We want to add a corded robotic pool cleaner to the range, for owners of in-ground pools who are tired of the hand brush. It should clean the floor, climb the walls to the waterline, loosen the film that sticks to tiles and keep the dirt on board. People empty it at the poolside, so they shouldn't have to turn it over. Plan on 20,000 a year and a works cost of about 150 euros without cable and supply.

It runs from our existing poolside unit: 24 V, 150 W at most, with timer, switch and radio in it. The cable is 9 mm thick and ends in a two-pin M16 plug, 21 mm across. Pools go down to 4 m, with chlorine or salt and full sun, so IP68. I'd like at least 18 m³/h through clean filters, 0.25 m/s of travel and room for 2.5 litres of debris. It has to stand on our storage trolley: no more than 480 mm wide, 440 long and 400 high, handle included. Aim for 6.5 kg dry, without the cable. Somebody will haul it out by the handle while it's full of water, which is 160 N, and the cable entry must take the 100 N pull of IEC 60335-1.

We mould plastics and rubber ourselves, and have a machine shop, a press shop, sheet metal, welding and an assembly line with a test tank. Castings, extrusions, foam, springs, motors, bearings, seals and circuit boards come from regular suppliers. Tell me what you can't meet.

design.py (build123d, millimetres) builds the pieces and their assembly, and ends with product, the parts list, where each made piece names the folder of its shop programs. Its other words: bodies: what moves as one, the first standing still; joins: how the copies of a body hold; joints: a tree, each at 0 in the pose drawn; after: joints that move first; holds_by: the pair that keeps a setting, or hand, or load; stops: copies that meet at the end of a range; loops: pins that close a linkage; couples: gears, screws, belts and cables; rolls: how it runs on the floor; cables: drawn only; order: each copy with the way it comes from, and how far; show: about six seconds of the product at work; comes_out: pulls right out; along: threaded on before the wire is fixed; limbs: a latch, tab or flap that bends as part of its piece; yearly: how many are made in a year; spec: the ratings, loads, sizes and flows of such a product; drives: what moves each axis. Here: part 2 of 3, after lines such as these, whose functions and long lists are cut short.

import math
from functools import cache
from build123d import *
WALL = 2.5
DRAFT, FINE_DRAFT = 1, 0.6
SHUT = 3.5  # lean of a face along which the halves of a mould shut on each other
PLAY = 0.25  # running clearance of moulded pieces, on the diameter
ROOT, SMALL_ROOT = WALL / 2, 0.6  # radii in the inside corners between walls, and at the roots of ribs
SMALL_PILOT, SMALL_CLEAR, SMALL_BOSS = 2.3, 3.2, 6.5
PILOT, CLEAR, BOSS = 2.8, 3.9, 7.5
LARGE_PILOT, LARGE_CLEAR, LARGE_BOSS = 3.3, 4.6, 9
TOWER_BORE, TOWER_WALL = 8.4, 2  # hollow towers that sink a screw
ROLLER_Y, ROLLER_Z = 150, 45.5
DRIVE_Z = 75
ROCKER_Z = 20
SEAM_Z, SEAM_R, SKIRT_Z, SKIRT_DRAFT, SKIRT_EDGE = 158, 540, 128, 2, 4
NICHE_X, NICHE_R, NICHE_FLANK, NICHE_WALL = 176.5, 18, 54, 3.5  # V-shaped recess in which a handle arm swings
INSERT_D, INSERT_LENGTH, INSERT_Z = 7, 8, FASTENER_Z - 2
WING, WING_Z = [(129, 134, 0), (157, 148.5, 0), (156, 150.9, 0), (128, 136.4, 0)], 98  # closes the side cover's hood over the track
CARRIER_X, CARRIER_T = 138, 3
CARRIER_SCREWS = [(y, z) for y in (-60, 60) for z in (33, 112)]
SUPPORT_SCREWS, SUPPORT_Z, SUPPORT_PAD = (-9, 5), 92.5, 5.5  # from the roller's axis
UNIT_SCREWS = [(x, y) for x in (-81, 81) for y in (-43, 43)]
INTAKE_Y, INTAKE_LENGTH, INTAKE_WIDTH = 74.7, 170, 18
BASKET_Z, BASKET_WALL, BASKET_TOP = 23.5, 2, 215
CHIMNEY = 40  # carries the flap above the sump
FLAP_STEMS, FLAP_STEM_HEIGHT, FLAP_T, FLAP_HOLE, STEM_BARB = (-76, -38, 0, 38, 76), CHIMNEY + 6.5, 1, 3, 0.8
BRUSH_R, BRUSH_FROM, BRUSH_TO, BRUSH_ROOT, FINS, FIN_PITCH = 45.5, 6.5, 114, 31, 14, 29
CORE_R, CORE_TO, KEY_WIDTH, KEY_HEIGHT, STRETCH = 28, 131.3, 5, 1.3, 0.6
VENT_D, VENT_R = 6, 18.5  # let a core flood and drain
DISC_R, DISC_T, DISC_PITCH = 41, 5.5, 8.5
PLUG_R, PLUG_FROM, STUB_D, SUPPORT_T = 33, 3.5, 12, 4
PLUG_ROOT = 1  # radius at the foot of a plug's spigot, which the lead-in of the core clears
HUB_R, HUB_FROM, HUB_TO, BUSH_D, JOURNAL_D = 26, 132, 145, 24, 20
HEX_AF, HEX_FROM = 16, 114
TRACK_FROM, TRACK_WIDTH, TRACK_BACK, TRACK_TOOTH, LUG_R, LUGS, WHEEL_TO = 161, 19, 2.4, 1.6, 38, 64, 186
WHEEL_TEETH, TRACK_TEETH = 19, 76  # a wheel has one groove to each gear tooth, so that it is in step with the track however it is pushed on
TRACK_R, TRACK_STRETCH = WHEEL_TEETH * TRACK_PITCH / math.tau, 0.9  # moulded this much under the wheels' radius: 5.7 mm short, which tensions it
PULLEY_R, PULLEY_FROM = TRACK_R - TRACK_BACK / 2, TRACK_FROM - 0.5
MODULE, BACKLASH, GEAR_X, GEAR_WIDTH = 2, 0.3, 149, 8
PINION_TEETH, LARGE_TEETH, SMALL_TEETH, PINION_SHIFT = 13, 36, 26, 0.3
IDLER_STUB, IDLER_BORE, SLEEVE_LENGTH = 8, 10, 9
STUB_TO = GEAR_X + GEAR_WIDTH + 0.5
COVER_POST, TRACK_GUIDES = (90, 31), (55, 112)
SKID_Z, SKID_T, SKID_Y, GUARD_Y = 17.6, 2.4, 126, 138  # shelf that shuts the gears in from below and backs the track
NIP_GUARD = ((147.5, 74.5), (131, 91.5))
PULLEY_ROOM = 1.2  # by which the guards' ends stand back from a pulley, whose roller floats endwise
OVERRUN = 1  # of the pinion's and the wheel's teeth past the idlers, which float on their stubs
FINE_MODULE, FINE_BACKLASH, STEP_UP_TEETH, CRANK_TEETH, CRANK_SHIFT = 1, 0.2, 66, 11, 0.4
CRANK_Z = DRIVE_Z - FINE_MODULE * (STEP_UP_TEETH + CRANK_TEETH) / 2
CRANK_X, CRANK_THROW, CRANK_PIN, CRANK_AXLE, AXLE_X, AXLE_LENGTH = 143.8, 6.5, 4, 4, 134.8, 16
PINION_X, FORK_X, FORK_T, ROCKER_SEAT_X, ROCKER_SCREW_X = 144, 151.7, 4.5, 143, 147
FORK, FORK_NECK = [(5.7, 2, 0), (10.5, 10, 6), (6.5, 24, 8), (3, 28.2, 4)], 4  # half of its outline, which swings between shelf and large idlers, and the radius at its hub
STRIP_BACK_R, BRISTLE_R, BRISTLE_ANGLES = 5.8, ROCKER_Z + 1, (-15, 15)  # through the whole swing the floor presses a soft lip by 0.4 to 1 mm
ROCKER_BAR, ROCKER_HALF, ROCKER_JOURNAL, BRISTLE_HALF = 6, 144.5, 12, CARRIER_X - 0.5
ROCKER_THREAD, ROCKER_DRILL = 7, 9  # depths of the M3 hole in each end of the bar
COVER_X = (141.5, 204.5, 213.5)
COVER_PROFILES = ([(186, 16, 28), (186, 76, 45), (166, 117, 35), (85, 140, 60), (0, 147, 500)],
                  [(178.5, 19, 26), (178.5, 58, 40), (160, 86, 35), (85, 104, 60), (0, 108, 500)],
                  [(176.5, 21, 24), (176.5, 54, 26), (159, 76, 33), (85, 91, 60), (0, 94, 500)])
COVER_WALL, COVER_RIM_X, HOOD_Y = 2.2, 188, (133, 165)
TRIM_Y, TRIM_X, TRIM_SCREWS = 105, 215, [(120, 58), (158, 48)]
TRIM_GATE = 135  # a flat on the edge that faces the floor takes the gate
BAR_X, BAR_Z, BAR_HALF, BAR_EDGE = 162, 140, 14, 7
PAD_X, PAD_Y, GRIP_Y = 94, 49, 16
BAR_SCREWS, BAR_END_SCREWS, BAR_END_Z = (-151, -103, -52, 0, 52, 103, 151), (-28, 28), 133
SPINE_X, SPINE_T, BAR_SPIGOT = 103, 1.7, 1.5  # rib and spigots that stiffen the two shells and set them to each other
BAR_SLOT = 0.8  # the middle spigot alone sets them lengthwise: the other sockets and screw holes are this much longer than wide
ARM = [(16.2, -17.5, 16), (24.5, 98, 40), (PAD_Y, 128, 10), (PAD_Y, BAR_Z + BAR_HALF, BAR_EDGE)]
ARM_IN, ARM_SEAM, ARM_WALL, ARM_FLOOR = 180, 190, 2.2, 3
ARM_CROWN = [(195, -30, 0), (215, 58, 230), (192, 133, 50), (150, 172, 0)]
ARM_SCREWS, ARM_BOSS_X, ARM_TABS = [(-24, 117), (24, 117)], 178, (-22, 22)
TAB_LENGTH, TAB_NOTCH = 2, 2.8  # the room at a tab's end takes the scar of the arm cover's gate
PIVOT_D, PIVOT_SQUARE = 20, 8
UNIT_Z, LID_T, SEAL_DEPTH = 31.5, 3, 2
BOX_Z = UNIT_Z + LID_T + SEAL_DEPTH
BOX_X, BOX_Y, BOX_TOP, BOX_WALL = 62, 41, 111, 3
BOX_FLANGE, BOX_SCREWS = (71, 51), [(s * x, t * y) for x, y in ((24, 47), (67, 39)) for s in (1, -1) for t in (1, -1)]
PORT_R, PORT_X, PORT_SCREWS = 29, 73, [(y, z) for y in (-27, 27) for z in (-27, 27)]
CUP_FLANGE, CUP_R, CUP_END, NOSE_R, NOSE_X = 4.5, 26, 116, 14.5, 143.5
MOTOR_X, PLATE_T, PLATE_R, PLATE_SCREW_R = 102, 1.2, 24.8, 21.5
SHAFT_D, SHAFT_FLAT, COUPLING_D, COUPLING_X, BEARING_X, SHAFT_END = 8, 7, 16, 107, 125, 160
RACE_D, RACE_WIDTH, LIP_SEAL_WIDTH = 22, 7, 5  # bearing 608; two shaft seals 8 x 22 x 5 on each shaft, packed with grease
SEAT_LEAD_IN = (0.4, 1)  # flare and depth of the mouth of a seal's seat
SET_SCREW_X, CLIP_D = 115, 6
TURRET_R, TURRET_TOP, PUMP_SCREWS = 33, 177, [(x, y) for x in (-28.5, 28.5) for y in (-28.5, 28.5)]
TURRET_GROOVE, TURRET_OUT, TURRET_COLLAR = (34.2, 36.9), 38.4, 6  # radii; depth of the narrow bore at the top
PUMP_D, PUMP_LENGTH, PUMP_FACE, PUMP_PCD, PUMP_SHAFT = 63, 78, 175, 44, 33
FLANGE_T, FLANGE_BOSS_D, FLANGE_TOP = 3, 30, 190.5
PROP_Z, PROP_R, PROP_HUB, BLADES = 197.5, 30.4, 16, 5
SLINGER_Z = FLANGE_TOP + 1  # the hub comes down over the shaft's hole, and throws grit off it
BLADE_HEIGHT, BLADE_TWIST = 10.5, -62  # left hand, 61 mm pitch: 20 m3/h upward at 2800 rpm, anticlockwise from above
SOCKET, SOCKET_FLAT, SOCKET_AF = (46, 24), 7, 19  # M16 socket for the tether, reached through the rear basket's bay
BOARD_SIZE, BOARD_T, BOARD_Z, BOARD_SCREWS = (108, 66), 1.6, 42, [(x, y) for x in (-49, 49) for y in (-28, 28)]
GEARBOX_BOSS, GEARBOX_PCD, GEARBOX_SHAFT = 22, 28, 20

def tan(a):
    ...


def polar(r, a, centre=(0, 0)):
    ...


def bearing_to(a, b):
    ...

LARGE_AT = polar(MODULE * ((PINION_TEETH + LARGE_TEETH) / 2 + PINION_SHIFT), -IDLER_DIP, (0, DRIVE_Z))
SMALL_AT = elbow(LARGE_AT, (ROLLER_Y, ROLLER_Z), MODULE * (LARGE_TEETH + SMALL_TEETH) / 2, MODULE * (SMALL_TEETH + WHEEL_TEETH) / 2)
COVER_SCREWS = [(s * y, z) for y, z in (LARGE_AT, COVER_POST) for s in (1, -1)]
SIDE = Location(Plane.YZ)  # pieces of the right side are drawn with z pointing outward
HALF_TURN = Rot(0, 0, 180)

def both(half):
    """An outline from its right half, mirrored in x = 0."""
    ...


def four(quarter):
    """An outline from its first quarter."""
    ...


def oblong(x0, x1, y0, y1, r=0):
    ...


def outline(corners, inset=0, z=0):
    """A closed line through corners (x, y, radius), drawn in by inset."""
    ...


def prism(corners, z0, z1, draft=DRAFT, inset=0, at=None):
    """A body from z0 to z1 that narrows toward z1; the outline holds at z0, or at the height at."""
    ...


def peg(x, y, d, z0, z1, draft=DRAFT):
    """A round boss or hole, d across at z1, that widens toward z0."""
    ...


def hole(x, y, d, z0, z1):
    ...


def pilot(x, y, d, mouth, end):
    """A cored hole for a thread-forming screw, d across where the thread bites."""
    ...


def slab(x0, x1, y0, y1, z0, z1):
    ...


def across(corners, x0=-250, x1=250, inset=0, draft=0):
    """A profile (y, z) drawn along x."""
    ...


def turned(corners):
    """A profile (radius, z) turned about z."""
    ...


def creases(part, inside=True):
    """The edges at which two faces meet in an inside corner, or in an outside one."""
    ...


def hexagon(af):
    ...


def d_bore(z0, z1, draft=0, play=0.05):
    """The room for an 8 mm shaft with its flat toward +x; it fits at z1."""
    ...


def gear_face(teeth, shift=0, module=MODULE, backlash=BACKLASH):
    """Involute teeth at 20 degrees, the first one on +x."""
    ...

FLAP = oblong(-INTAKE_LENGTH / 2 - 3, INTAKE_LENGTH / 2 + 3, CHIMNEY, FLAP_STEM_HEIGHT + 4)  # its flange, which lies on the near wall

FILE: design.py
def make_intake_flap():
    r, wall = FLAP_HOLE / 2, BASKET_WALL
    stem = turned([(0, 0), (r, 0), (r, wall), (r + STEM_BARB, wall), (r + STEM_BARB, wall + 0.6), (1.1, wall + 2.2), (0, wall + 2.2)])  # is pulled through the basket's wall
    with BuildPart() as flap:
        with BuildSketch():
            add(Face(outline(FLAP)))
        extrude(amount=1.5 * FLAP_T, dir=(0, 0, -1))
        add(slab(FLAP[0][0], FLAP[1][0], CHIMNEY, CHIMNEY + FLAP_T, -INTAKE_WIDTH - BASKET_WALL - 1, 0))  # leaf
        add([Pos(x, FLAP_STEM_HEIGHT) * stem for x in FLAP_STEMS])
    return flap.part


# ---------------------------------------------------------------- side covers (x along the travel, y up, z outward)

def cover_body(inset):
    places = (COVER_X[0] - inset, COVER_X[1] - inset / 2, COVER_X[2] - inset)
    with BuildPart() as body:
        add(Solid.make_loft([outline(both(p), inset * k, z) for p, z, k in zip(COVER_PROFILES, places, (0.6, 1.05, 0.9))], ruled=True))
        seat = prism([(TRIM_Y - 0.4, 0, 0), (220, 0, 0), (220, 116, 0), (130, 116, 0), (TRIM_Y - 0.4, 90, 20)], COVER_X[2] + 1, COVER_X[1] - inset + 0.02 * (not inset), 2, -inset, COVER_X[1])
        add([seat, seat.mirror(Plane.YZ)], mode=Mode.SUBTRACT)
    return body.part


def cover_relief():
    """What is cut away to leave the hood over the track."""
    corner = Plane.XZ * prism([(HOOD_Y[0] - 8, COVER_X[0] - 11.6, 0), (260, COVER_X[0] - 11.6, 0), (260, COVER_RIM_X, 0), (HOOD_Y[1], COVER_RIM_X, 0)], 50, -250, 0)
    return [corner, corner.mirror(Plane.YZ), slab(-260, 260, -50, 60, COVER_X[0] - 11.6, COVER_RIM_X)]


def make_side_cover():
    with BuildPart() as room:
        add(cover_body(COVER_WALL))
        fillet([e for e in creases(room.part, False) if e.center().Z > COVER_RIM_X], COVER_WALL / 2)
    with BuildPart() as cover:
        add(cover_body(0))
        add([room.part] + cover_relief(), mode=Mode.SUBTRACT)
        add([peg(y, z, TOWER_BORE + 2 * TOWER_WALL, COVER_X[2] - 1, STUB_TO, FINE_DRAFT) for y, z in COVER_SCREWS])
        fillet([e for e in creases(cover.part) if e.center().Z > COVER_X[1] + 1], SMALL_ROOT)
        add([peg(y, z, TOWER_BORE, COVER_X[2] + 1, STUB_TO + WALL, FINE_DRAFT) for y, z in COVER_SCREWS] + [hole(y, z, CLEAR, STUB_TO - 1, STUB_TO + 4) for y, z in COVER_SCREWS], mode=Mode.SUBTRACT)
        add([hole(s * y, z, SMALL_CLEAR, COVER_X[1] - 4, COVER_X[1] + 1) for y, z in TRIM_SCREWS for s in (1, -1)], mode=Mode.SUBTRACT)
    return cover.part


def trim_body(inset):
    def ring(profile):
        (y0, z0, _), (y1, z1, _) = profile[2:4]
        return profile[:3] + [(TRIM_Y, z0 + (z1 - z0) * (TRIM_Y - y0) / (y1 - y0), 13), (TRIM_Y, profile[0][1], 10)]
    return prism(ring(COVER_PROFILES[1]), COVER_X[1] + 0.02 - inset / 4, TRIM_X - inset, 10, inset, COVER_X[1])


def make_trim_a():
    with BuildPart() as trim:
        add(trim_body(0))
        fillet(trim.edges().group_by(Axis.Z)[-1], 2.5)
        add(trim_body(2.2), mode=Mode.SUBTRACT)
        add([peg(y, z, SMALL_BOSS, TRIM_X - 1, COVER_X[1] + 0.02) for y, z in TRIM_SCREWS])
        fillet(creases(trim.part), COVER_WALL / 2)
        foot = COVER_PROFILES[1][0][1]
        add(prism(oblong(TRIM_GATE - 2.5, TRIM_GATE + 2.5, foot, foot + 1.5), COVER_X[1] + 0.02, COVER_X[1] + 2.5, FINE_DRAFT))
        add([pilot(y, z, SMALL_PILOT, COVER_X[1], TRIM_X - 1.8) for y, z in TRIM_SCREWS], mode=Mode.SUBTRACT)
    return trim.part


def make_trim_b():
    with BuildPart() as trim:
        add(make_trim_a().mirror(Plane.YZ))
    return trim.part


# ---------------------------------------------------------------- handle

BAR_PLAN = four([(BAR_X + 30, PAD_Y, 0), (PAD_X, PAD_Y, 8), (PAD_X - 2, GRIP_Y, 10)])
SPINE = oblong(-SPINE_X, SPINE_X, -SPINE_T / 2, SPINE_T / 2)


def bar_half(way, inset):
    """The outside (or the room) of the bar's upper (1) or lower (-1) shell."""
    with BuildPart() as half:
        add(prism(BAR_PLAN, BAR_Z, BAR_Z + way * (BAR_HALF - inset), 2, inset))
        fillet([e for e in half.edges().group_by(Axis.Z)[-1 if way > 0 else 0] if abs(e.center().X) < BAR_X + 20], BAR_EDGE - inset)
    return half.part


def make_bar_top():
    top = BAR_Z + BAR_HALF
    with BuildPart() as bar:
        add(bar_half(1, 0))
        add(bar_half(1, WALL), mode=Mode.SUBTRACT)
        add(prism(oblong(-BAR_X, BAR_X, -60, 60), top + 1, BAR_Z - 1, FINE_DRAFT, at=top), mode=Mode.INTERSECT)
        add([peg(x, 0, SMALL_BOSS, top - 1, BAR_Z - BAR_SPIGOT) for x in BAR_SCREWS] + [prism(SPINE, top - 1, BAR_Z + 0.2, FINE_DRAFT)])
        add([pilot(x, 0, SMALL_PILOT, BAR_Z - BAR_SPIGOT, top - 2) for x in BAR_SCREWS], mode=Mode.SUBTRACT)
        add([slab(x - TAB_NOTCH, x + TAB_NOTCH, y - 3, y + 3, BAR_Z, top + 1) for x in (-BAR_X, BAR_X) for y in ARM_TABS], mode=Mode.SUBTRACT)
    return bar.part


def make_bar_bottom():
    low = BAR_Z - BAR_HALF
    with BuildPart() as bar:
        add(bar_half(-1, 0))
        add(bar_half(-1, WALL) & prism(oblong(WALL - BAR_X, BAR_X - WALL, -60, 60), BAR_Z + 1, low), mode=Mode.SUBTRACT)
        add([prism(oblong(*sorted((s * (BAR_X + 1), s * (BAR_X - 14))), y - 3.6, y + 3.6), low + 1, BAR_END_Z + 3.6) for s in (1, -1) for y in BAR_END_SCREWS])
        add(slab(-BAR_X, BAR_X, -60, 60, low - 1, BAR_Z + 1), mode=Mode.INTERSECT)
        add([peg(x, 0, 10.4, low + 1, BAR_Z) for x in BAR_SCREWS] + [prism(SPINE, low + 1, BAR_Z - 0.2, FINE_DRAFT)])
        add([peg(x, 0, 6.6, low - 1, BAR_Z - BAR_SPIGOT - WALL) for x in BAR_SCREWS], mode=Mode.SUBTRACT)
        for d, depth, taper in ((SMALL_BOSS + 0.15, BAR_SPIGOT, DRAFT), (SMALL_CLEAR, BAR_HALF, 0)):  # sockets, screw holes
            with BuildSketch(Plane.XY.offset(BAR_Z)):
                Circle(d / 2)
                with Locations(*[(x, 0) for x in BAR_SCREWS if x]):
                    SlotCenterToCenter(BAR_SLOT, d)
            extrude(amount=-depth, taper=taper, mode=Mode.SUBTRACT)
        add([SIDE * pilot(y, BAR_END_Z, PILOT, s * BAR_X, s * (BAR_X - 12)) for s in (1, -1) for y in BAR_END_SCREWS], mode=Mode.SUBTRACT)
    return bar.part


FLOAT_X, FLOAT_SIZE = 127, (37.4, 2 * (PAD_Y - WALL) - 0.1, 2 * (BAR_HALF - WALL))


def make_float():
    with BuildPart() as block:
        with BuildSketch():
            RectangleRounded(*FLOAT_SIZE[:2], 6)
        extrude(amount=FLOAT_SIZE[2] / 2, taper=2)
        fillet(block.edges().group_by(Axis.Z)[-1], BAR_EDGE - WALL)
        mirror(about=Plane.XY)
    return block.part


def fore_and_aft(corners, inset=0):
    """A profile (outward, along the arm) drawn through an arm's width."""
    return Plane.ZY * prism(corners, -70, 70, 0, inset)


def beyond_seam(gap=0):
    low = BAR_Z - BAR_HALF
    return fore_and_aft([(ARM_SEAM, -40, 0), (240, -40, 0), (240, 190, 0), (BAR_X + 0.2, 190, 0), (BAR_X + 0.2, low + 0.5, 0), (BAR_X + 8, low - 1, 6), (ARM_SEAM, 100, 30)], -gap)


def arm_body(inset):
    axis = Axis((0, 0, 30), (0, 1, 0))
    crown = (Plane.ZY * Face(outline(ARM_CROWN + [(40, 172, 0), (40, -30, 0)], inset))).rotate(axis, -30)
    with BuildPart() as body:
        add(prism(both(ARM), BAR_X - 1, 220, 2, inset))
        add(Solid.revolve(crown, 60, axis), mode=Mode.INTERSECT)
        skins = [f for f in body.faces() if f.normal_at(0.5, 0.5).Z > 0.2]
        rim = [e for f in skins for e in f.edges() if sum(e in g.edges() for g in skins) == 1]
        fillet(rim, 5 - inset)
    return body.part


ARM_SEATS = [(0, 0, ARM_IN + ARM_FLOOR)] + [(y, z, ARM_BOSS_X) for y, z in ARM_SCREWS]


def make_arm_cover():
    top = BAR_Z + BAR_HALF
    with BuildPart() as cover:
        add(arm_body(0))
        add(beyond_seam(), mode=Mode.INTERSECT)
        add(arm_body(ARM_WALL), mode=Mode.SUBTRACT)
        add([peg(y, z, 11.4, 215, x) & arm_body(1) for y, z, x in ARM_SEATS])
        add([slab(y - 2.75, y + 2.75, top - ARM_WALL, top - 0.2, BAR_X - TAB_LENGTH, BAR_X + 1) for y in ARM_TABS])
        add([peg(y, z, 7.4, 215, x + WALL) for y, z, x in ARM_SEATS] + [hole(y, z, CLEAR, x - 1, x + 4) for y, z, x in ARM_SEATS], mode=Mode.SUBTRACT)
    return cover.part


def arm_floor(rise):
    """All that lies outward of the arm's inner face, moved out by rise."""
    return fore_and_aft([(ARM_IN, -40, 0), (250, -40, 0), (250, 190, 0), (BAR_X, 190, 0), (BAR_X, 122, 6), (ARM_IN, 92, 45)], rise)


def bar_room():
    """An arm's walls end here, under the bar."""
    return prism(oblong(-80, 80, BAR_Z - BAR_HALF - 1, 200), 250, 100, SHUT, at=BAR_X)


def make_arm():
    side = lambda inset, way: prism(both(ARM), *((ARM_SEAM + 2, BAR_X - 2)[::way]), DRAFT * way, inset + 1, ARM_SEAM)
    room = side(WALL, 1) & arm_floor(ARM_FLOOR)
    room = room.fillet(ROOT, [e for e in creases(room, False) if e.center().Z < ARM_SEAM and e.center().Y < BAR_Z])
    with BuildPart() as arm:
        add(side(0, 1))
        add(arm_floor(0), mode=Mode.INTERSECT)
        add([beyond_seam(0.2), room, bar_room()], mode=Mode.SUBTRACT)
        add((slab(-37, 37, 121, BAR_Z + 1, BAR_X, BAR_X + 10) & arm_floor(0)) - arm_floor(ARM_FLOOR))  # plate that is screwed to the bar
        add([prism(oblong(y - 1, y + 1, 14, BAR_Z), BAR_X, ARM_SEAM, FINE_DRAFT, at=ARM_IN - 8) & (arm_floor(1) - arm_floor(8)) for y in (-9, 9)])  # ribs
        add([peg(y, z, BOSS, BAR_X, ARM_BOSS_X) & arm_floor(1) for y, z in ARM_SCREWS])
        fillet([e for e in creases(arm.part) if abs(e.center().X) < 30 and e.center().Y < BAR_Z], SMALL_ROOT)
        add([pilot(y, z, PILOT, ARM_BOSS_X, ARM_BOSS_X - 11.5) for y, z in ARM_SCREWS] + [hole(y, BAR_END_Z, CLEAR, BAR_X - 1, BAR_X + 4) for y in BAR_END_SCREWS], mode=Mode.SUBTRACT)
        add(prism(oblong(-PIVOT_SQUARE / 2, PIVOT_SQUARE / 2, -PIVOT_SQUARE / 2, PIVOT_SQUARE / 2, 1), ARM_IN - 1, ARM_IN + 4, 0, -0.1), mode=Mode.SUBTRACT)
    return arm.part


PIVOT_BACK = NICHE_X - NICHE_WALL - 0.3


def make_pivot():
    r = PIVOT_D / 2
    with BuildPart() as pivot:
        add(turned([(0, PIVOT_BACK - WALL), (BOSS / 2 - 0.1, PIVOT_BACK - WALL), (BOSS / 2 + 0.1, ARM_IN - WALL), (r - WALL - 0.1, ARM_IN - WALL), (r - WALL + 0.1, PIVOT_BACK - WALL),
                    (r + 4, PIVOT_BACK - WALL), (r + 4, PIVOT_BACK), (r, PIVOT_BACK), (r - 0.1, ARM_IN - 0.5), (r - 0.6, ARM_IN), (0, ARM_IN)]))
        add(prism(oblong(-PIVOT_SQUARE / 2, PIVOT_SQUARE / 2, -PIVOT_SQUARE / 2, PIVOT_SQUARE / 2, 1), ARM_IN, ARM_IN + ARM_FLOOR - 0.3, 2))
        add(hole(0, 0, PILOT, ARM_IN + 4, PIVOT_BACK - 4), mode=Mode.SUBTRACT)
    return pivot.part


# ---------------------------------------------------------------- rollers and side drives (z outward)

def core_radius(z):
    return CORE_R - (z - PLUG_FROM - WALL) * tan(FINE_DRAFT)


def core_skin(z0, z1, grow=0):
    """The core's outside with its two keys; a sleeve's bore is smaller by its stretch."""
    key = CORE_R + KEY_HEIGHT
    return peg(0, 0, 2 * (core_radius(z1) + grow), z0, z1, FINE_DRAFT) + prism(oblong(-key, key, -KEY_WIDTH / 2 - 1, KEY_WIDTH / 2 + 1), z0, z1, FINE_DRAFT, -max(grow, 0), PLUG_FROM + WALL)


def vents(z0, z1):
    return [hole(*polar(VENT_R, a), VENT_D, z0, z1) for a in (90, 210, 330)]


def plug_lugs(reach, grow=0):
    """The two lugs by which a core turns its plug."""
    lug = prism(oblong(-2, 2, CORE_R - WALL - 1, reach), PLUG_FROM + WALL - 1, PLUG_FROM + WALL + 3 + grow, 2, -grow)
    return [lug, HALF_TURN * lug]


def make_roller_core():
    mouth = PLUG_FROM + WALL
    with BuildPart() as core:
        add(core_skin(mouth, CORE_TO))
        add(peg(0, 0, 2 * (core_radius(CORE_TO - WALL) - WALL), mouth - 1, CORE_TO - WALL, FINE_DRAFT), mode=Mode.SUBTRACT)
        add([prism(hexagon(HEX_AF + 2 * WALL), CORE_TO - 1, HEX_FROM - WALL), peg(0, 0, LARGE_BOSS, HEX_FROM - 1, HEX_FROM - 15)])
        add([Rot(0, 0, a) * prism(oblong(9.2, core_radius(CORE_TO) - 1, -0.9, 0.9), CORE_TO - 1, HEX_FROM + 2) for a in (30, 150, 270)])
        add([prism(hexagon(HEX_AF), CORE_TO + 1, HEX_FROM, FINE_DRAFT, -0.05, CORE_TO), pilot(0, 0, LARGE_PILOT, HEX_FROM + 1, HEX_FROM - 16)], mode=Mode.SUBTRACT)
        add([prism(hexagon(HEX_AF + 1.6), CORE_TO, CORE_TO - 1.2, 40), peg(0, 0, 2 * (CORE_R - WALL - 0.1), mouth, mouth + PLUG_ROOT, 45)], mode=Mode.SUBTRACT)  # lead-ins
        add(vents(CORE_TO - WALL - 1, CORE_TO + 1) + plug_lugs(CORE_R + 1, 0.15), mode=Mode.SUBTRACT)
    return core.part


def make_brush():
    with BuildPart() as brush:
        with BuildSketch(Plane.XY.offset(BRUSH_FROM)):
            Circle(BRUSH_ROOT - 0.5)
            with PolarLocations((BRUSH_R + BRUSH_ROOT - 2) / 2, FINS):
                Trapezoid(2.6, BRUSH_R - BRUSH_ROOT + 2, 88, rotation=-90)
        extrude(amount=BRUSH_TO - BRUSH_FROM)
        slits = [Rot(0, 0, 360 * k / FINS) * slab(BRUSH_ROOT + 3, BRUSH_R + 1, -2, 2, z - 1.2, z + 1.2)
                 for k in range(FINS) for z in (BRUSH_FROM + (j + (0.85 if k % 2 else 0.35)) * FIN_PITCH for j in range(4)) if z < BRUSH_TO - 5]
        add(slits + [core_skin(BRUSH_FROM - 1, BRUSH_TO + 1, -STRETCH)], mode=Mode.SUBTRACT)
    return brush.part


def make_disc():
    with BuildPart() as disc:
        top = BRUSH_TO + DISC_PITCH
        add(turned([(20, BRUSH_TO), (BRUSH_ROOT - 1, BRUSH_TO), (BRUSH_ROOT - 0.9, top - DISC_T), (DISC_R, top - DISC_T, 1.5), (DISC_R - 0.1, top, 1.5), (20, top)]))
        add(core_skin(BRUSH_TO - 1, top + 1, -STRETCH), mode=Mode.SUBTRACT)
    return disc.part


def make_roller_plug():
    """Bearing of a core's inner end on the centre support; pressed into the core."""
    mouth, bore = PLUG_FROM + WALL, (STUB_D + PLAY) / 2
    seat = core_radius(mouth) - WALL + 0.04
    with BuildPart() as plug:
        add(turned([(bore + 0.05, PLUG_FROM), (bore + 1.2, SUPPORT_T / 2 + 0.3), (bore + 3, SUPPORT_T / 2 + 0.3), (bore + 3.5, PLUG_FROM, ROOT), (PLUG_R, PLUG_FROM), (PLUG_R, mouth), (seat, mouth, PLUG_ROOT), (seat - 9 * tan(FINE_DRAFT), mouth + 9), (seat - 0.6, mouth + 10),
                    (seat - 2, mouth + 10), (seat - 2.3, mouth, ROOT), (bore + 2.6, mouth, ROOT), (bore + 2.3, mouth + 9), (bore - 0.07, mouth + 9)]))
        add(plug_lugs(CORE_R - STRETCH - 0.1))
        add(vents(PLUG_FROM - 1, mouth + 1), mode=Mode.SUBTRACT)
    return plug.part


def make_centre_support():
    top = SUPPORT_Z - ROLLER_Z
    low, high = min(SUPPORT_SCREWS), max(SUPPORT_SCREWS)
    with BuildPart() as support:
        with BuildSketch():
            add(Face(outline([(-11, -11, 10), (11, -11, 10), (high + 3, top, 0), (low - 3, top, 0)])))
        extrude(amount=SUPPORT_T / 2, both=True)
        add([part for s in (1, -1) for part in (peg(0, 0, STUB_D - 0.25, 0, 13.5 * s, FINE_DRAFT), peg(0, 0, STUB_D - 0.25 - 3 * tan(40), 13.5 * s, 15 * s, 40))] + [Plane.XZ * hole(x, 0, BOSS, -top, -PLUG_R - 1) for x in SUPPORT_SCREWS])
        fillet([e for e in creases(support.part) if e.center().Y < STUB_D], 1)
        add([peg(0, 0, STUB_D - 5.5, 16 * s, 1.5 * s) for s in (1, -1)] + [Plane.XZ * pilot(x, 0, PILOT, -top, 11.5 - top) for x in SUPPORT_SCREWS], mode=Mode.SUBTRACT)
    return support.part


def bush_key(grow=0):
    return prism(oblong(-2, 2, BUSH_D / 2 - 1, BUSH_D / 2 + 1.2), HUB_TO + grow, HUB_TO - 3, 0, -grow)


def make_hub_bush():
    r, bore = BUSH_D / 2 - 0.1, (JOURNAL_D + PLAY) / 2
    with BuildPart() as bush:
        add(turned([(bore - 0.1, HUB_FROM + 1), (r - 0.5, HUB_FROM + 1), (r - 0.14, HUB_FROM + 1.5), (r - 0.03, HUB_TO), (HUB_R, HUB_TO), (HUB_R, HUB_TO + WALL, 0.8), (bore + 0.04, HUB_TO + WALL)]))
        add(bush_key())  # lies in a notch of the seat
    return bush.part


def make_track_wheel():
    """Hexagon for the core, journal, gear and track pulley in one."""
    r, face, back = PULLEY_R, PULLEY_FROM, GEAR_X + GEAR_WIDTH + OVERRUN
    with BuildPart() as wheel:
        add(turned([(0, CORE_TO + 0.3), (JOURNAL_D / 2 - 0.15, CORE_TO + 0.3), (JOURNAL_D / 2, GEAR_X - 1), (14.4, GEAR_X - 1), (15, GEAR_X + OVERRUN), (15, back), (21.3, back), (21.4, face), (r - 0.18, face), (r, TRACK_FROM + TRACK_WIDTH + 0.5), (r + 0.05, WHEEL_TO, 2), (0, WHEEL_TO)]))
        add(prism(hexagon(HEX_AF), CORE_TO + 1, HEX_FROM, FINE_DRAFT, at=CORE_TO) & peg(0, 0, HEX_AF - 2, CORE_TO + 2, HEX_FROM, 30))  # with a lead-in
        with BuildSketch(Plane.XY.offset(GEAR_X + OVERRUN)):
            add(gear_face(WHEEL_TEETH))
        extrude(amount=GEAR_WIDTH, dir=(0, 0, 1))
        groove = prism(oblong(r - 2.8, r + 2, -2.6, 2.6, 0.8), face - 1, TRACK_FROM + TRACK_WIDTH + 0.5, FINE_DRAFT)
        add([Rot(0, 0, 360 * k / WHEEL_TEETH) * groove for k in range(WHEEL_TEETH)], mode=Mode.SUBTRACT)
        add(turned([(0, HEX_FROM + WALL), (5.2, HEX_FROM + WALL), (5.5, CORE_TO + 2), (6.8, CORE_TO + 4), (7.1, GEAR_X + 2), (13.6, GEAR_X + 2), (13.8, back + 2), (18.4, back + 2.2), (18.5, face + WALL), (r - 4.5, face + WALL), (r - 4, WHEEL_TO + 1), (0, WHEEL_TO + 1)]), mode=Mode.SUBTRACT)
        add([Rot(0, 0, 45 * k) * prism(oblong(19, r - 3, -0.9, 0.9), face + 1, WHEEL_TO - 4) for k in range(8)])
        add(hole(0, 0, LARGE_CLEAR, HEX_FROM - 1, HEX_FROM + 4), mode=Mode.SUBTRACT)
    return wheel.part


def track_stations(count, first):
    """Places at even steps along the track's middle line, x pointing outward; the first lies that many steps past the top of the wheel at +x."""
    run, r, places = 2 * ROLLER_Y, TRACK_R - TRACK_STRETCH, []
    half = run + math.pi * TRACK_R
    for k in range(count):
        lap, s = divmod((k + first) * 2 * half / count, half)
        place = Pos(ROLLER_Y - s, r) * Rot(0, 0, 90) if s < run else Pos(-ROLLER_Y, 0) * Rot(0, 0, 90 + math.degrees((s - run) / TRACK_R)) * Pos(r, 0)
        places.append(Rot(0, 0, 180 * lap) * place)
    return places


def make_track():  # moulded as it lies on its wheels, not as a round ring
    r = TRACK_R - TRACK_STRETCH
    lug, tooth = LUG_R - r, TRACK_BACK / 2 + TRACK_TOOTH
    with BuildPart() as track:
        with BuildSketch():
            SlotCenterToCenter(2 * ROLLER_Y, 2 * r + TRACK_BACK)
            SlotCenterToCenter(2 * ROLLER_Y, 2 * r - TRACK_BACK, mode=Mode.SUBTRACT)
            with Locations(*track_stations(LUGS, 0)):
                add(Face(outline([(0, -2.3, 0), (lug, -2.1, 1.6), (lug, 2.1, 1.6), (0, 2.3, 0)])))
            with Locations(*track_stations(TRACK_TEETH, 0.25)):
                add(Face(outline([(-tooth, -1.4, 0), (0, -2.2, 0), (0, 2.2, 0), (-tooth, 1.4, 0)])))
        extrude(amount=TRACK_WIDTH, dir=(0, 0, 1))
    return track.part


def idler(teeth):
    rim, recess = MODULE * (teeth / 2 - 1.25) - 3, 2.5
    with BuildPart() as gear:
        with BuildSketch(Plane.XY.offset(GEAR_WIDTH).rotated((180, 0, 0))):
            add(gear_face(teeth))
        extrude(amount=GEAR_WIDTH)
        add(hole(0, 0, IDLER_BORE + PLAY, 0, GEAR_WIDTH), mode=Mode.SUBTRACT)
        with BuildSketch(Plane.XY, Plane.XY.offset(GEAR_WIDTH - recess)):  # web between hub and rim, with six ribs
            Circle(rim)
            Circle(IDLER_BORE / 2 + 3, mode=Mode.SUBTRACT)
            with PolarLocations(rim / 2, 6):
                Rectangle(rim + 2, 1.8, mode=Mode.SUBTRACT)
        extrude(amount=recess, dir=(0, 0, 1), mode=Mode.SUBTRACT)
    return gear.part


def make_large_idler():
    return idler(LARGE_TEETH)


def make_small_idler():
    return idler(SMALL_TEETH)


def make_pinion():
    """Pinion, with the fine wheel that on the right side turns the vibrating brush's crank."""
    face, high = GEAR_X - OVERRUN, GEAR_X + GEAR_WIDTH
    hub, rim, web = SHAFT_D / 2 + 3, FINE_MODULE * STEP_UP_TEETH / 2 - 4, face - 1.8
    with BuildPart() as pinion:
        with BuildSketch(Plane.XY.offset(face)):
            add(gear_face(PINION_TEETH, PINION_SHIFT))
        extrude(amount=high - face, taper=FINE_DRAFT)
        with BuildSketch(Plane.XY.offset(face).rotated((180, 0, 0))):
            add(gear_face(STEP_UP_TEETH, -CRANK_SHIFT, FINE_MODULE, FINE_BACKLASH))
        extrude(amount=face - PINION_X, taper=FINE_DRAFT)
        add(turned([(hub, PINION_X - 1), (hub + 0.3, web, 1), (rim - 0.3, web, 1), (rim, PINION_X - 1)]), mode=Mode.SUBTRACT)
        add([d_bore(PINION_X - 1, high + 1, play=0.1), turned([(6.1, high + 1), (6.3, face + 1, 1), (8.7, face + 1, 1), (8.9, high + 1)])], mode=Mode.SUBTRACT)
    return pinion.part


CRANK_WEB = (GEAR_X - 0.5, FORK_X - 0.5)

def make_crank():
    """Its web lies between the pinion's wheel and the fork, which keeps it on its axle."""
    with BuildPart() as crank:
        with BuildSketch(Plane.XY.offset(CRANK_X)):
            add(gear_face(CRANK_TEETH, CRANK_SHIFT, FINE_MODULE, FINE_BACKLASH), rotation=180 / CRANK_TEETH)
        extrude(amount=CRANK_WEB[0] - CRANK_X, dir=(0, 0, 1))
        add([peg(0, 0, 2 * CRANK_THROW + CRANK_PIN + 0.8, *CRANK_WEB), peg(CRANK_THROW, 0, CRANK_PIN - 0.08, CRANK_WEB[1], FORK_X + FORK_T + 0.6, FINE_DRAFT)])
        add([hole(0, 0, CRANK_AXLE + 0.2, CRANK_X, FORK_X), peg(0, 0, CRANK_AXLE, CRANK_X, CRANK_X + 0.5, 45)], mode=Mode.SUBTRACT)
    return crank.part


TROUGH_R = ROCKER_JOURNAL / 2 + 1.3  # the guard dips under the fork
CARRIER = [(7, ROCKER_Z - TROUGH_R - SKID_T - 0.3, 5), (14, SKID_Z - 0.3, 3), (GUARD_Y + 1, SKID_Z - 0.3, 0), (ROLLER_Y, 21, 0), (ROLLER_Y + 12, ROLLER_Z + 21, 0), (WING[0][1] - 3, WING_Z - 3, 8), (WING[0][1] - 4, 124, 6), (85, 138, 40), (25, 144, 4), (18.5, SEAM_Z - 0.5, 0)]
CARRIER_WINDOWS = [[(27, 103, 4), (51, 103, 4), (51, 134, 4), (27, 137, 4)], [(69, 103, 4), (123, 103, 4), (123, 119, 4), (83, 131, 10), (69, 132, 4)]]
STUBS = [(s * y, z) for y, z in (LARGE_AT, SMALL_AT, COVER_POST) for s in (1, -1)]


def gear_guards():
    """Walls that keep fingers and stones from the gears; the lower one runs on as the track's skid, and their ends keep the track on its wheels."""
    face, edge = CARRIER_X + CARRIER_T, TRACK_FROM - 0.7
    shelf = lambda y0, y1, to: prism(oblong(y0, y1, SKID_Z, SKID_Z + SKID_T), face, to, FINE_DRAFT)
    (y, z), lean = NIP_GUARD[0], bearing_to(*NIP_GUARD)
    nip = Pos(y, z) * Rot(0, 0, lean) * prism(oblong(0, math.dist(*NIP_GUARD), -1.1, 1.1), face, edge, FINE_DRAFT)
    guides = [prism(oblong(y - 1, y + 1, SKID_Z - 4.4, SKID_Z + 1), CARRIER_X, edge, FINE_DRAFT, at=face) for y in TRACK_GUIDES]
    top = SKID_Z + SKID_T
    cove = across([(top - 1, face - 1, 0), (top + 2, face - 1, 0), (top + 2, face, 0), (top, face, ROOT), (top - 2 * tan(FINE_DRAFT), face + 2, 0), (top - 1, face + 2, 0)], TROUGH_R + 2, GUARD_Y - 1)
    half = [shelf(TROUGH_R + 0.6, SKID_Y, TRACK_FROM + TRACK_WIDTH), shelf(SKID_Y - 2, GUARD_Y, edge), cove, nip, *guides]
    trough = peg(0, ROCKER_Z, 2 * (TROUGH_R + SKID_T - 0.6), face, edge, FINE_DRAFT) - peg(0, ROCKER_Z, 2 * TROUGH_R - 0.4, edge + 1, face - 1, FINE_DRAFT)
    return half + [wall.mirror(Plane.YZ) for wall in half] + [trough & slab(-20, 20, 0, SKID_Z + 1.6, face, edge)]


def make_carrier():
    face = CARRIER_X + CARRIER_T
    hubs = [(y, ROLLER_Z) for y in (ROLLER_Y, -ROLLER_Y)]
    hub = turned([(BUSH_D / 2 - 0.14, HUB_FROM), (BUSH_D / 2 + WALL - 0.2, HUB_FROM), (BUSH_D / 2 + WALL, CARRIER_X, ROOT), (HUB_R - WALL, CARRIER_X, ROOT), (HUB_R - WALL + 0.2, HUB_FROM), (HUB_R - 0.15, HUB_FROM), (HUB_R, CARRIER_X + 1.5), (HUB_R - 0.1, HUB_TO),
                  (HUB_R - WALL + 0.1, HUB_TO), (HUB_R - WALL, face, ROOT), (BUSH_D / 2 + WALL + 0.5, face, ROOT), (BUSH_D / 2 + WALL + 0.4, HUB_TO), (BUSH_D / 2 - 0.02, HUB_TO)])
    with BuildPart() as carrier:
        with BuildSketch(Plane.XY.offset(CARRIER_X)):
            add(Face(outline(both(CARRIER))))
            with Locations(*hubs):
                Circle(HUB_R - 3, mode=Mode.SUBTRACT)
            with Locations((0, DRIVE_Z)):
                Circle(NOSE_R + 0.15, mode=Mode.SUBTRACT)
            add([Face(outline([(s * y, z, r) for y, z, r in window][::s])) for window in CARRIER_WINDOWS for s in (1, -1)], mode=Mode.SUBTRACT)
            with Locations(*CARRIER_SCREWS):
                Circle(CLEAR / 2, mode=Mode.SUBTRACT)
        extrude(amount=CARRIER_T, dir=(0, 0, 1))
        add([Pos(y, z) * hub for y, z in hubs])
        add([peg(y, z, 14, face, STUB_TO - SLEEVE_LENGTH) for y, z in STUBS] + [peg(y, z, IDLER_STUB - 0.2, face, STUB_TO, FINE_DRAFT) for y, z in STUBS])
        fillet([e for e in creases(carrier.part) if abs(e.center().Z - face) < 0.1 and abs(e.center().X) < ROLLER_Y - HUB_R - 1], ROOT)  # roots of the stubs
        add(prism(oblong(-18, 18, SEAM_Z - 3, SEAM_Z - 0.55), face, SHAFT_END + 5, FINE_DRAFT))  # closes the notch in the tub's flange
        add(gear_guards() + [peg(0, ROCKER_Z, ROCKER_JOURNAL + 4.6, face, ROCKER_SEAT_X), peg(0, CRANK_Z, CRANK_AXLE + 5, face, CRANK_X - 0.3), peg(0, CRANK_Z, CRANK_AXLE + 5, CARRIER_X, AXLE_X - 2)])
        add([hole(0, ROCKER_Z, ROCKER_JOURNAL + PLAY, CARRIER_X, ROCKER_SEAT_X), hole(0, CRANK_Z, CRANK_AXLE - 0.04, CRANK_X, AXLE_X)], mode=Mode.SUBTRACT)
        add([peg(0, z, d, CARRIER_X, CARRIER_X + 0.9, 45) for z, d in ((ROCKER_Z, ROCKER_JOURNAL), (DRIVE_Z, 2 * NOSE_R))] + [peg(0, CRANK_Z, CRANK_AXLE - 0.3, CRANK_X, CRANK_X - 0.9, 35)], mode=Mode.SUBTRACT)  # lead-ins
        add([prism(oblong(*sorted((s * 23, s * 122)), z - 1, z + 1), CARRIER_X, HUB_FROM) for s in (1, -1) for z in (22.5, 50, 98)])  # ribs
        add([peg(y, z, 9, CARRIER_X - 7, GEAR_X - 3) for y, z in STUBS] + [hole(y, z, PILOT, STUB_TO, GEAR_X - 4) for y, z in STUBS], mode=Mode.SUBTRACT)
        add([Pos(y, z) * bush_key(0.1) for y, z in hubs], mode=Mode.SUBTRACT)
        add([peg(y, z, 2 * (PULLEY_R + PULLEY_ROOM), WHEEL_TO, PULLEY_FROM - PULLEY_ROOM) for y, z in hubs], mode=Mode.SUBTRACT)  # room for the pulleys
    return carrier.part


def bar_socket():
    """Square for the bar's end, with its lead-in, and the hole for the screw that holds it."""
    square = oblong(-ROCKER_BAR / 2, ROCKER_BAR / 2, -ROCKER_BAR / 2, ROCKER_BAR / 2)
    lead_in = prism(square, BRISTLE_HALF, BRISTLE_HALF + 1.2, 30, -0.6) & peg(0, 0, ROCKER_BAR * math.sqrt(2) + 0.6, BRISTLE_HALF - 1, ROCKER_HALF)
    return [prism(square, CARRIER_X - 3, ROCKER_HALF, FINE_DRAFT, at=ROCKER_HALF), lead_in, hole(0, 0, SMALL_CLEAR, ROCKER_HALF, ROCKER_SCREW_X)]


def journal(to):
    """Runs in a carrier's seat, and has a shoulder outside it."""
    r, face = ROCKER_JOURNAL / 2, ROCKER_SEAT_X + 0.5
    return turned([(0, BRISTLE_HALF), (r - 0.5, BRISTLE_HALF), (r - 0.07, BRISTLE_HALF + 0.5), (r, face), (r + 0.6, face), (r + 0.7, to), (0, to)])


def make_fork():
    """Its cheeks close over the crank's pin, so that they share the load when a stone jams the brush."""
    with BuildPart() as fork:
        with BuildSketch(Plane.XY.offset(FORK_X)) as plate:
            Circle(ROCKER_JOURNAL / 2 + 0.7)
            add(Face(outline(both(FORK))))
            fillet([v for v in plate.vertices() if 1 < v.Y < 2 * FORK[0][1]], FORK_NECK)
            with Locations((0, CRANK_Z - ROCKER_Z)):
                SlotCenterToCenter(2 * CRANK_THROW + 1, CRANK_PIN + PLAY, rotation=90, mode=Mode.SUBTRACT)
        extrude(amount=FORK_T, dir=(0, 0, 1), taper=FINE_DRAFT)
        add(journal(FORK_X))
        add(bar_socket() + [peg(0, 0, 6.6, FORK_X + FORK_T + 1, ROCKER_SCREW_X)], mode=Mode.SUBTRACT)
    return fork.part


def make_bar_journal():
    with BuildPart() as end:
        add(journal(ROCKER_SCREW_X))
        add(bar_socket(), mode=Mode.SUBTRACT)
    return end.part


def make_brush_bar():
    with BuildPart() as bar:
        Box(ROCKER_BAR, ROCKER_BAR, 2 * ROCKER_HALF)
        add([hole(0, 0, d, s * ROCKER_HALF, s * (ROCKER_HALF - depth)) for s in (1, -1) for d, depth in ((3, ROCKER_THREAD), (2.5, ROCKER_DRILL))], mode=Mode.SUBTRACT)
    return bar.part


def brush_lip(angle):
    """The corners of one lip, which thins toward its tip."""
    return [polar(r, angle - 90 + math.degrees(side / r)) for r, side in ((STRIP_BACK_R + 0.4, -0.65), (BRISTLE_R, -0.4), (BRISTLE_R, 0.4), (STRIP_BACK_R + 0.4, 0.65))]


BRISTLE_SECTION = [corner for angle in BRISTLE_ANGLES for corner in brush_lip(angle)] + [polar(STRIP_BACK_R, a) for a in (-52, -28, 28, 62, 118, 152, 208, 232)]


def make_brush_strip():
    with BuildPart() as strip:
        with BuildSketch():
            Polygon(*BRISTLE_SECTION, align=None)
            Rectangle(ROCKER_BAR, ROCKER_BAR, mode=Mode.SUBTRACT)
        extrude(amount=BRISTLE_HALF, both=True)
    return strip.part


# ---------------------------------------------------------------- motor unit

BOX = oblong(-BOX_X, BOX_X, -BOX_Y, BOX_Y, 9)
RIM = oblong(-BOX_FLANGE[0], BOX_FLANGE[0], -BOX_FLANGE[1], BOX_FLANGE[1], 6)
BOX_CORD, PORT_CORD, TURRET_CORD = 2.5, 2.5, 2
LOBE_R = math.hypot(*PUMP_SCREWS[0])


def turret_bore():
    """Narrows at the top to the seat of the flange's spigot, which leaves room for the O-ring's groove."""
    r, step, foot = TURRET_OUT - BOX_WALL + 0.2, TURRET_TOP - TURRET_COLLAR, BOX_TOP - 5
    return turned([(0, foot), (r + (step - foot) * tan(FINE_DRAFT), foot), (r, step, BOX_WALL / 2), (TURRET_R + 0.05, step + 2.5), (TURRET_R, TURRET_TOP - 0.4), (TURRET_R + 0.3, TURRET_TOP), (TURRET_R + 0.3, TURRET_TOP + 1), (0, TURRET_TOP + 1)])


def socket_barrel(z0, z1, play=0):
    """M16, with the flat that keeps it from turning."""
    return hole(0, 0, 16 + 2 * play, z0, z1) & slab(-9, SOCKET_FLAT + play, -9, 9, z0, z1)


def make_housing():
    ends = lambda shapes: [turn * SIDE * Pos(0, DRIVE_Z) * s for s in shapes for turn in (Pos(), HALF_TURN)]
    lobes = lambda shape: [Rot(0, 0, 45 + 90 * k) * shape for k in range(4)]
    room = prism(BOX, BOX_Z - 1, BOX_TOP - BOX_WALL, DRAFT, BOX_WALL, BOX_Z)
    room = room.fillet(BOX_WALL / 2, room.edges().group_by(Axis.Z)[-1])
    with BuildPart() as housing:
        add(peg(0, 0, 2 * TURRET_OUT, BOX_TOP - 1, TURRET_TOP, FINE_DRAFT))
        add(lobes(prism(oblong(28, LOBE_R + 4, -4, 4, 3.8), BOX_TOP - 1, TURRET_TOP, FINE_DRAFT, at=TURRET_TOP)))
        fillet(creases(housing.part), BOX_WALL / 2)
        add(prism(RIM, BOX_Z, BOX_TOP))
        fillet(creases(housing.part), ROOT)
        add(prism(BOX, BOX_Z, BOX_TOP + 2 * ROOT) + prism(RIM, BOX_TOP + ROOT, TURRET_TOP + 1), mode=Mode.INTERSECT)
        add(prism(RIM, BOX_Z, BOX_Z + 4))
        fillet(creases(housing.part), 1)
        add([peg(x, y, BOSS - 0.4, BOX_Z + 1, BOX_Z + 14) for x, y in BOX_SCREWS])
        add([prism(oblong(x - 1, x + 1, *sorted((y * 0.82, y))), BOX_Z + 1, BOX_Z + 12) for x, y in BOX_SCREWS if abs(x) < BOX_X - 9])
        add(ends([peg(0, 0, 2 * (PORT_R + 4), BOX_X - 4, PORT_X)] + [peg(y, z, BOSS + 0.3, BOX_X - 3, PORT_X) for y, z in PORT_SCREWS] + lobes(prism(oblong(PORT_R + 1, PORT_R + 7, -1.3, 1.3), BOX_X - 3, PORT_X - 0.5))))
        add([room, turret_bore()], mode=Mode.SUBTRACT)
        add(lobes(prism(oblong(28, LOBE_R + 1.6, -1.6, 1.6, 1.4), BOX_TOP - 5, TURRET_TOP - 13, FINE_DRAFT, at=TURRET_TOP - 13)), mode=Mode.SUBTRACT)
        add(turned(oblong(*TURRET_GROOVE, TURRET_TOP - 0.8 * TURRET_CORD, TURRET_TOP + 1, 0.4)), mode=Mode.SUBTRACT)
        add(ends([peg(0, 0, 2 * PORT_R - 0.4, PORT_X + 1, BOX_X - 8, FINE_DRAFT)] + [pilot(y, z, PILOT, PORT_X, PORT_X - 12.2) for y, z in PORT_SCREWS]), mode=Mode.SUBTRACT)
        add([pilot(x, y, PILOT, BOX_Z, BOX_Z + 12) for x, y in BOX_SCREWS] + [pilot(x, y, PILOT, TURRET_TOP, TURRET_TOP - 11) for x, y in PUMP_SCREWS], mode=Mode.SUBTRACT)
        add([Pos(*SOCKET) * socket_barrel(BOX_TOP - 4, BOX_TOP + 1, 0.15), peg(*SOCKET, 16, BOX_TOP - BOX_WALL, BOX_TOP - BOX_WALL + 0.5, 45) & slab(0, SOCKET[0] + SOCKET_FLAT, 0, BOX_Y, 0, BOX_TOP)], mode=Mode.SUBTRACT)
    return housing.part


def make_bottom_cover():
    top = UNIT_Z + LID_T
    with BuildPart() as cover:
        with BuildSketch(Plane.XY.offset(UNIT_Z)):
            add(Face(outline(RIM)))
            with Locations(*[(x - math.copysign(7, x), y) for x, y in UNIT_SCREWS]):
                SlotOverall(25, 11)
            with Locations(*UNIT_SCREWS):
                Circle(CLEAR / 2, mode=Mode.SUBTRACT)
        extrude(amount=LID_T, dir=(0, 0, 1))
        add([prism(BOX, top, BOX_Z, 0, -3.6) - prism(BOX, top, BOX_Z, 0, -2), prism(BOX, top, BOX_Z, 0, 1.5) - prism(BOX, top, BOX_Z, 0, 5)])  # the O-ring's groove
        add(prism(BOX, BOX_Z, BOX_Z + 8, 1.5, BOX_WALL + 0.2) - prism(BOX, BOX_Z + 8, BOX_Z, DRAFT, 5, BOX_Z))  # pilot; keeps the cover flat between its screws
        add([hole(x, y, BOSS, top, BOX_Z) for x, y in BOX_SCREWS] + [peg(x, y, SMALL_BOSS, top, BOARD_Z) for x, y in BOARD_SCREWS])
        add([prism(oblong(x - 0.9, x + 0.9, 4.5 - BOX_Y, BOX_Y - 4.5), top, BOX_Z + 0.6, 0) for x in (-38, -12, 12, 38)])  # ribs
        add([hole(x, y, CLEAR, UNIT_Z, BOX_Z) for x, y in BOX_SCREWS] + [pilot(x, y, SMALL_PILOT, BOARD_Z, UNIT_Z + 1.9) for x, y in BOARD_SCREWS], mode=Mode.SUBTRACT)
    return cover.part


PLATE_SCREWS = [polar(PLATE_SCREW_R, a) for a in (0, 90, 180, 270)]
GEARBOX_SCREWS = [polar(GEARBOX_PCD / 2, a) for a in (45, 135, 225, 315)]
SEAL_X, SEAT_D, CUP_MOUTH = NOSE_X - 2 * LIP_SEAL_WIDTH - 0.4, RACE_D - 0.08, PORT_X - 3


def cup_moulding(stock):
    """An end cup; stock lies on the seats of bearing and seals, which are bored."""
    seat, back, stop = SEAT_D / 2, PORT_X + CUP_FLANGE, BEARING_X + RACE_WIDTH - stock
    with BuildPart() as cup:
        add(prism(oblong(-35, 35, -35, 35, 8), PORT_X, back))
        add(turned([(0, CUP_MOUTH), (PORT_R - 0.7, CUP_MOUTH), (PORT_R - 0.2, CUP_MOUTH + 1), (PORT_R - 0.2, back), (CUP_R + 2.2, CUP_END, 4), (NOSE_R + 0.3, CUP_END, 2), (NOSE_R - 0.1, NOSE_X, 0.8), (0, NOSE_X)]))
        add([Rot(0, 0, 90 * k) * prism(oblong(CUP_R, 34, -1, 1), back - 1, back + 14, 1) for k in range(4)])  # gussets
        add(turned([(0, PORT_X - 4), (CUP_R + 0.1, PORT_X - 4), (CUP_R - 0.7, CUP_END - 3, 1.5), (seat + 0.5, CUP_END - 3), (seat + 0.3, BEARING_X - 0.5), (seat - stock, BEARING_X), (seat - 1.3 * stock, stop), (seat - 2, stop),
                    (seat - 2, SEAL_X + stock), (seat - 1.5 * stock, SEAL_X + stock), (seat - stock, NOSE_X - SEAT_LEAD_IN[1]), (seat + SEAT_LEAD_IN[0] - stock, NOSE_X), (0, NOSE_X)]), mode=Mode.SUBTRACT)
        add(turned([(PORT_R - 0.2, PORT_X - 1), (PORT_R + 3.3, PORT_X - 1), (PORT_R + 3.3, PORT_X + SEAL_DEPTH), (PORT_R - 0.2, PORT_X + SEAL_DEPTH)]), mode=Mode.SUBTRACT)
        add([Rot(0, 0, 90 * k) * prism(oblong(PLATE_SCREW_R - 3.2, CUP_R + 0.5, -3.2, 3.2, 2.8), CUP_END - 2, MOTOR_X + PLATE_T) for k in range(4)])
        add([pilot(x, y, SMALL_PILOT, MOTOR_X, CUP_END - 3) for x, y in PLATE_SCREWS] + [hole(x, y, CLEAR, PORT_X, back) for x, y in PORT_SCREWS], mode=Mode.SUBTRACT)
    return cup.part


def make_end_cup():
    return cup_moulding(0)


def make_motor_plate():
    with BuildPart() as plate:
        with BuildSketch():
            Circle(PLATE_R)
            Circle(GEARBOX_BOSS / 2 + 0.1, mode=Mode.SUBTRACT)
            with Locations(*PLATE_SCREWS, *GEARBOX_SCREWS):
                Circle(SMALL_CLEAR / 2, mode=Mode.SUBTRACT)
        extrude(amount=PLATE_T)
    return plate.part


SOCKET_END, GROOVE_X, GROOVE_WIDTH, FLAT_FROM = MOTOR_X + GEARBOX_SHAFT + 0.5, GEAR_X + GEAR_WIDTH + 0.1, 0.8, PINION_X
SOCKET_D, RELIEF_D = SHAFT_D + 0.02, 7.6
SHAFT_PROFILE = [(COUPLING_D / 2, COUPLING_X), (COUPLING_D / 2, BEARING_X - 1.5), (COUPLING_D / 2 - 0.5, BEARING_X - 1), (5.5, BEARING_X - 1), (5.5, BEARING_X), (SHAFT_D / 2, BEARING_X), (SHAFT_D / 2, SHAFT_END - 0.7), (SHAFT_D / 2 - 0.7, SHAFT_END)]


def make_output_shaft():
    r = SHAFT_D / 2
    with BuildPart() as shaft:
        with BuildSketch(Plane.XZ):
            Polygon((0, SOCKET_END), (SOCKET_D / 2, SOCKET_END), (SOCKET_D / 2, COUPLING_X + 0.4), (SOCKET_D / 2 + 0.4, COUPLING_X), *SHAFT_PROFILE, (0, SHAFT_END), align=None)
            with Locations((CLIP_D / 2, GROOVE_X), (RELIEF_D / 2, BEARING_X)):
                Rectangle(r, GROOVE_WIDTH, align=Align.MIN, mode=Mode.SUBTRACT)
        revolve(axis=Axis.Z)
        add([slab(SHAFT_FLAT - r, 9, -9, 9, FLAT_FROM, SHAFT_END), Plane.YZ * hole(0, SET_SCREW_X, 4, 0, COUPLING_D)], mode=Mode.SUBTRACT)
    return shaft.part


PUMP_FACE_SCREWS = [polar(PUMP_PCD / 2, a) for a in (0, 90, 180, 270)]
PUMP_SEAL_TOP, SPIGOT_R, SHAFT_HOLE, SEALING_HOLE = FLANGE_TOP - 2.5, TURRET_R - 0.2, 9.5, 4.2
SPIGOT_LEAD_IN, BOSS_LEAD_IN = 0.5, 1


def flange_casting(stock):
    """The pump's flange; stock lies on the faces that are turned. The sealing screws' holes are drilled."""
    boss, spigot, seat, under = FLANGE_BOSS_D / 2 + stock, SPIGOT_R + stock, RACE_D / 2 - stock, PUMP_FACE - stock
    with BuildPart() as flange:
        with BuildSketch(Plane.XY.offset(TURRET_TOP - stock)):
            Circle(TURRET_OUT + 0.1)
            with PolarLocations(LOBE_R - 4, 4, 45):
                SlotOverall(18, 10)
        extrude(amount=FLANGE_T + 2 * stock)
        add(turned([(0, under), (spigot - SPIGOT_LEAD_IN, under), (spigot, under + SPIGOT_LEAD_IN), (spigot, TURRET_TOP), (boss, TURRET_TOP), (boss, FLANGE_TOP - BOSS_LEAD_IN), (boss - BOSS_LEAD_IN, FLANGE_TOP), (0, FLANGE_TOP)]))
        add(turned([(0, under), (seat + SEAT_LEAD_IN[0], under), (seat, under + SEAT_LEAD_IN[1]), (seat, PUMP_SEAL_TOP - stock), (SHAFT_HOLE / 2, PUMP_SEAL_TOP - stock), (SHAFT_HOLE / 2, FLANGE_TOP), (0, FLANGE_TOP)]), mode=Mode.SUBTRACT)
        add([hole(x, y, CLEAR, under, FLANGE_TOP) for x, y in PUMP_SCREWS] + [hole(x, y, SEALING_HOLE, under, FLANGE_TOP) for x, y in PUMP_FACE_SCREWS if not stock], mode=Mode.SUBTRACT)
    return flange.part


def make_pump_flange():
    return flange_casting(0)


def twisted(corners):
    return Solid.extrude_linear_with_rotation(Face(outline(corners, z=PROP_Z)), (0, 0, PROP_Z), (0, 0, BLADE_HEIGHT), BLADE_TWIST)


BLADE_PLAN = [(0, 0, 0), *[(*polar(1.3 * PROP_R, a), 0) for a in (0, BLADE_TWIST / 2, BLADE_TWIST)]]


def under_blade():
    """What lies under a blade's middle surface."""
    return twisted([(0, 0, 0), (1.6 * PROP_R, 0, 0), (1.2 * PROP_R, -1.2 * PROP_R, 0), (0, -1.6 * PROP_R, 0)]) & prism(BLADE_PLAN, PROP_Z - 1, PROP_Z + BLADE_HEIGHT + 1, SHUT, at=PROP_Z + BLADE_HEIGHT)


def make_propeller():
    top, r = PUMP_FACE + PUMP_SHAFT, PROP_HUB / 2
    with BuildPart() as propeller:
        blade = twisted([(r - 1.5, -1.2, 0), (PROP_R - 0.2, -3, 0), (PROP_R - 0.2, 3, 0), (r - 1.5, 1.2, 0)]) & prism(BLADE_PLAN, PROP_Z - 1, top + 1, 0)
        root = under_blade() & turned([(r - 1, PROP_Z - 1), (r + 0.1, PROP_Z - 1), (r + 0.4, top + 1), (r - 1, top + 1)])  # the hub's draft turns round under a blade
        add(turned([(0, SLINGER_Z), (r - 0.6, SLINGER_Z), (r, PROP_Z), (r - 0.3, top + 3, 1.5), (0, top + 3)]))
        add([Rot(0, 0, 360 * k / BLADES) * shape for shape in (root, blade) for k in range(BLADES)])
        add([d_bore(SLINGER_Z - 1, top, FINE_DRAFT, 0.02), hole(0, 0, 4.3, top - 1, top + 4)], mode=Mode.SUBTRACT)
    return propeller.part


def make_board():
    with BuildPart() as board:
        with BuildSketch():
            RectangleRounded(*BOARD_SIZE, 3)
            with Locations(*BOARD_SCREWS):
                Circle(SMALL_CLEAR / 2, mode=Mode.SUBTRACT)
        extrude(amount=BOARD_T)
    return board.part


# ---------------------------------------------------------------- bought parts

def pan_screw(d, length, head, height, point):
    with BuildPart() as screw:
        with BuildSketch(Plane.XZ):
            Polygon((0, -length), (0.1 * d if point else 0.39 * d, -length), (d / 2, -length + (0.8 if point else 0.12) * d), (d / 2, 0), (head / 2, 0), (head / 2, 0.55 * height), (0.43 * head, 0.83 * height), (0.33 * head, height), (0, height), align=None)
        revolve(axis=Axis.Z)
        with BuildSketch(Plane.XY.offset(height)):
            Rectangle(0.55 * head, 0.12 * head)
            Rectangle(0.12 * head, 0.55 * head)
        extrude(amount=-0.55 * height, mode=Mode.SUBTRACT)
    return screw.part


def make_tapping_screw(d, length):
    return pan_screw(d, length, 1.9 * d, 0.83 * d, True)


def make_machine_screw(d, length):
    return pan_screw(d, length, *{3: (5.6, 2.4), 4: (8, 3.1)}[d], False)


def make_ring(bore, outside, height):
    with BuildPart() as ring:
        with BuildSketch():
            Circle(outside / 2)
            Circle(bore / 2, mode=Mode.SUBTRACT)
        extrude(amount=height)
    return ring.part


def make_insert():
    return make_ring(6, INSERT_D, -INSERT_LENGTH)


def make_nut(d, af, height):
    with BuildPart() as nut:
        with BuildSketch():
            RegularPolygon(af / 2, 6, major_radius=False)
            Circle(d / 2, mode=Mode.SUBTRACT)
        extrude(amount=height)
    return nut.part


def make_o_ring(bore, cord):
    with BuildPart() as ring:
        Torus((bore + cord) / 2, cord / 2)
    return ring.part


def make_cover_o_ring():
    with BuildPart() as ring:
        path = outline(BOX, -0.25)
        with BuildSketch(Plane(path @ 0, z_dir=path % 0)):
            Circle(BOX_CORD / 2)
        sweep(path=path)
    return ring.part


def make_shaft_seal():
    r, h, w = SHAFT_D / 2, (RACE_D - SHAFT_D) / 2, LIP_SEAL_WIDTH
    ring = [(0.93, 0), (1, 0.1), (1, 0.9), (0.93, 1), (0.76, 1), (0.72, 0.95), (0.72, 0.28)]
    lip = [(0.3, 0.28), (0.25, 0.42), (0.3, 0.56), (0.3, 0.76), (0.36, 0.8), (0.36, 0.88), (0.3, 0.95), (0.23, 0.95), (0, 0.72), (0.205, 0.28), (0.22, 0)]
    with BuildPart() as seal:
        with BuildSketch(Plane.XZ):
            Polygon(*[(r + a * h, b * w) for a, b in ring], *[(r + a * w, b * w) for a, b in lip], align=None)
            with Locations((r + 0.34 * w, 0.66 * w)):
                Circle(0.07 * w)  # garter spring
        revolve(axis=Axis.Z)
    return seal.part


def make_set_screw():
    with BuildPart() as screw:
        add(turned([(0, -5), (1.55, -5), (2, -4.5), (2, 0), (0, 0)]))
        add(prism(hexagon(2), 0, -1.6, 0), mode=Mode.SUBTRACT)
    return screw.part


def make_e_clip():
    with BuildPart() as clip:
        with BuildSketch():
            Circle(6)
            Circle(CLIP_D / 2, mode=Mode.SUBTRACT)
            with Locations((4, 0)):
                Rectangle(8, 5.2, mode=Mode.SUBTRACT)
        extrude(amount=0.7)
    return clip.part
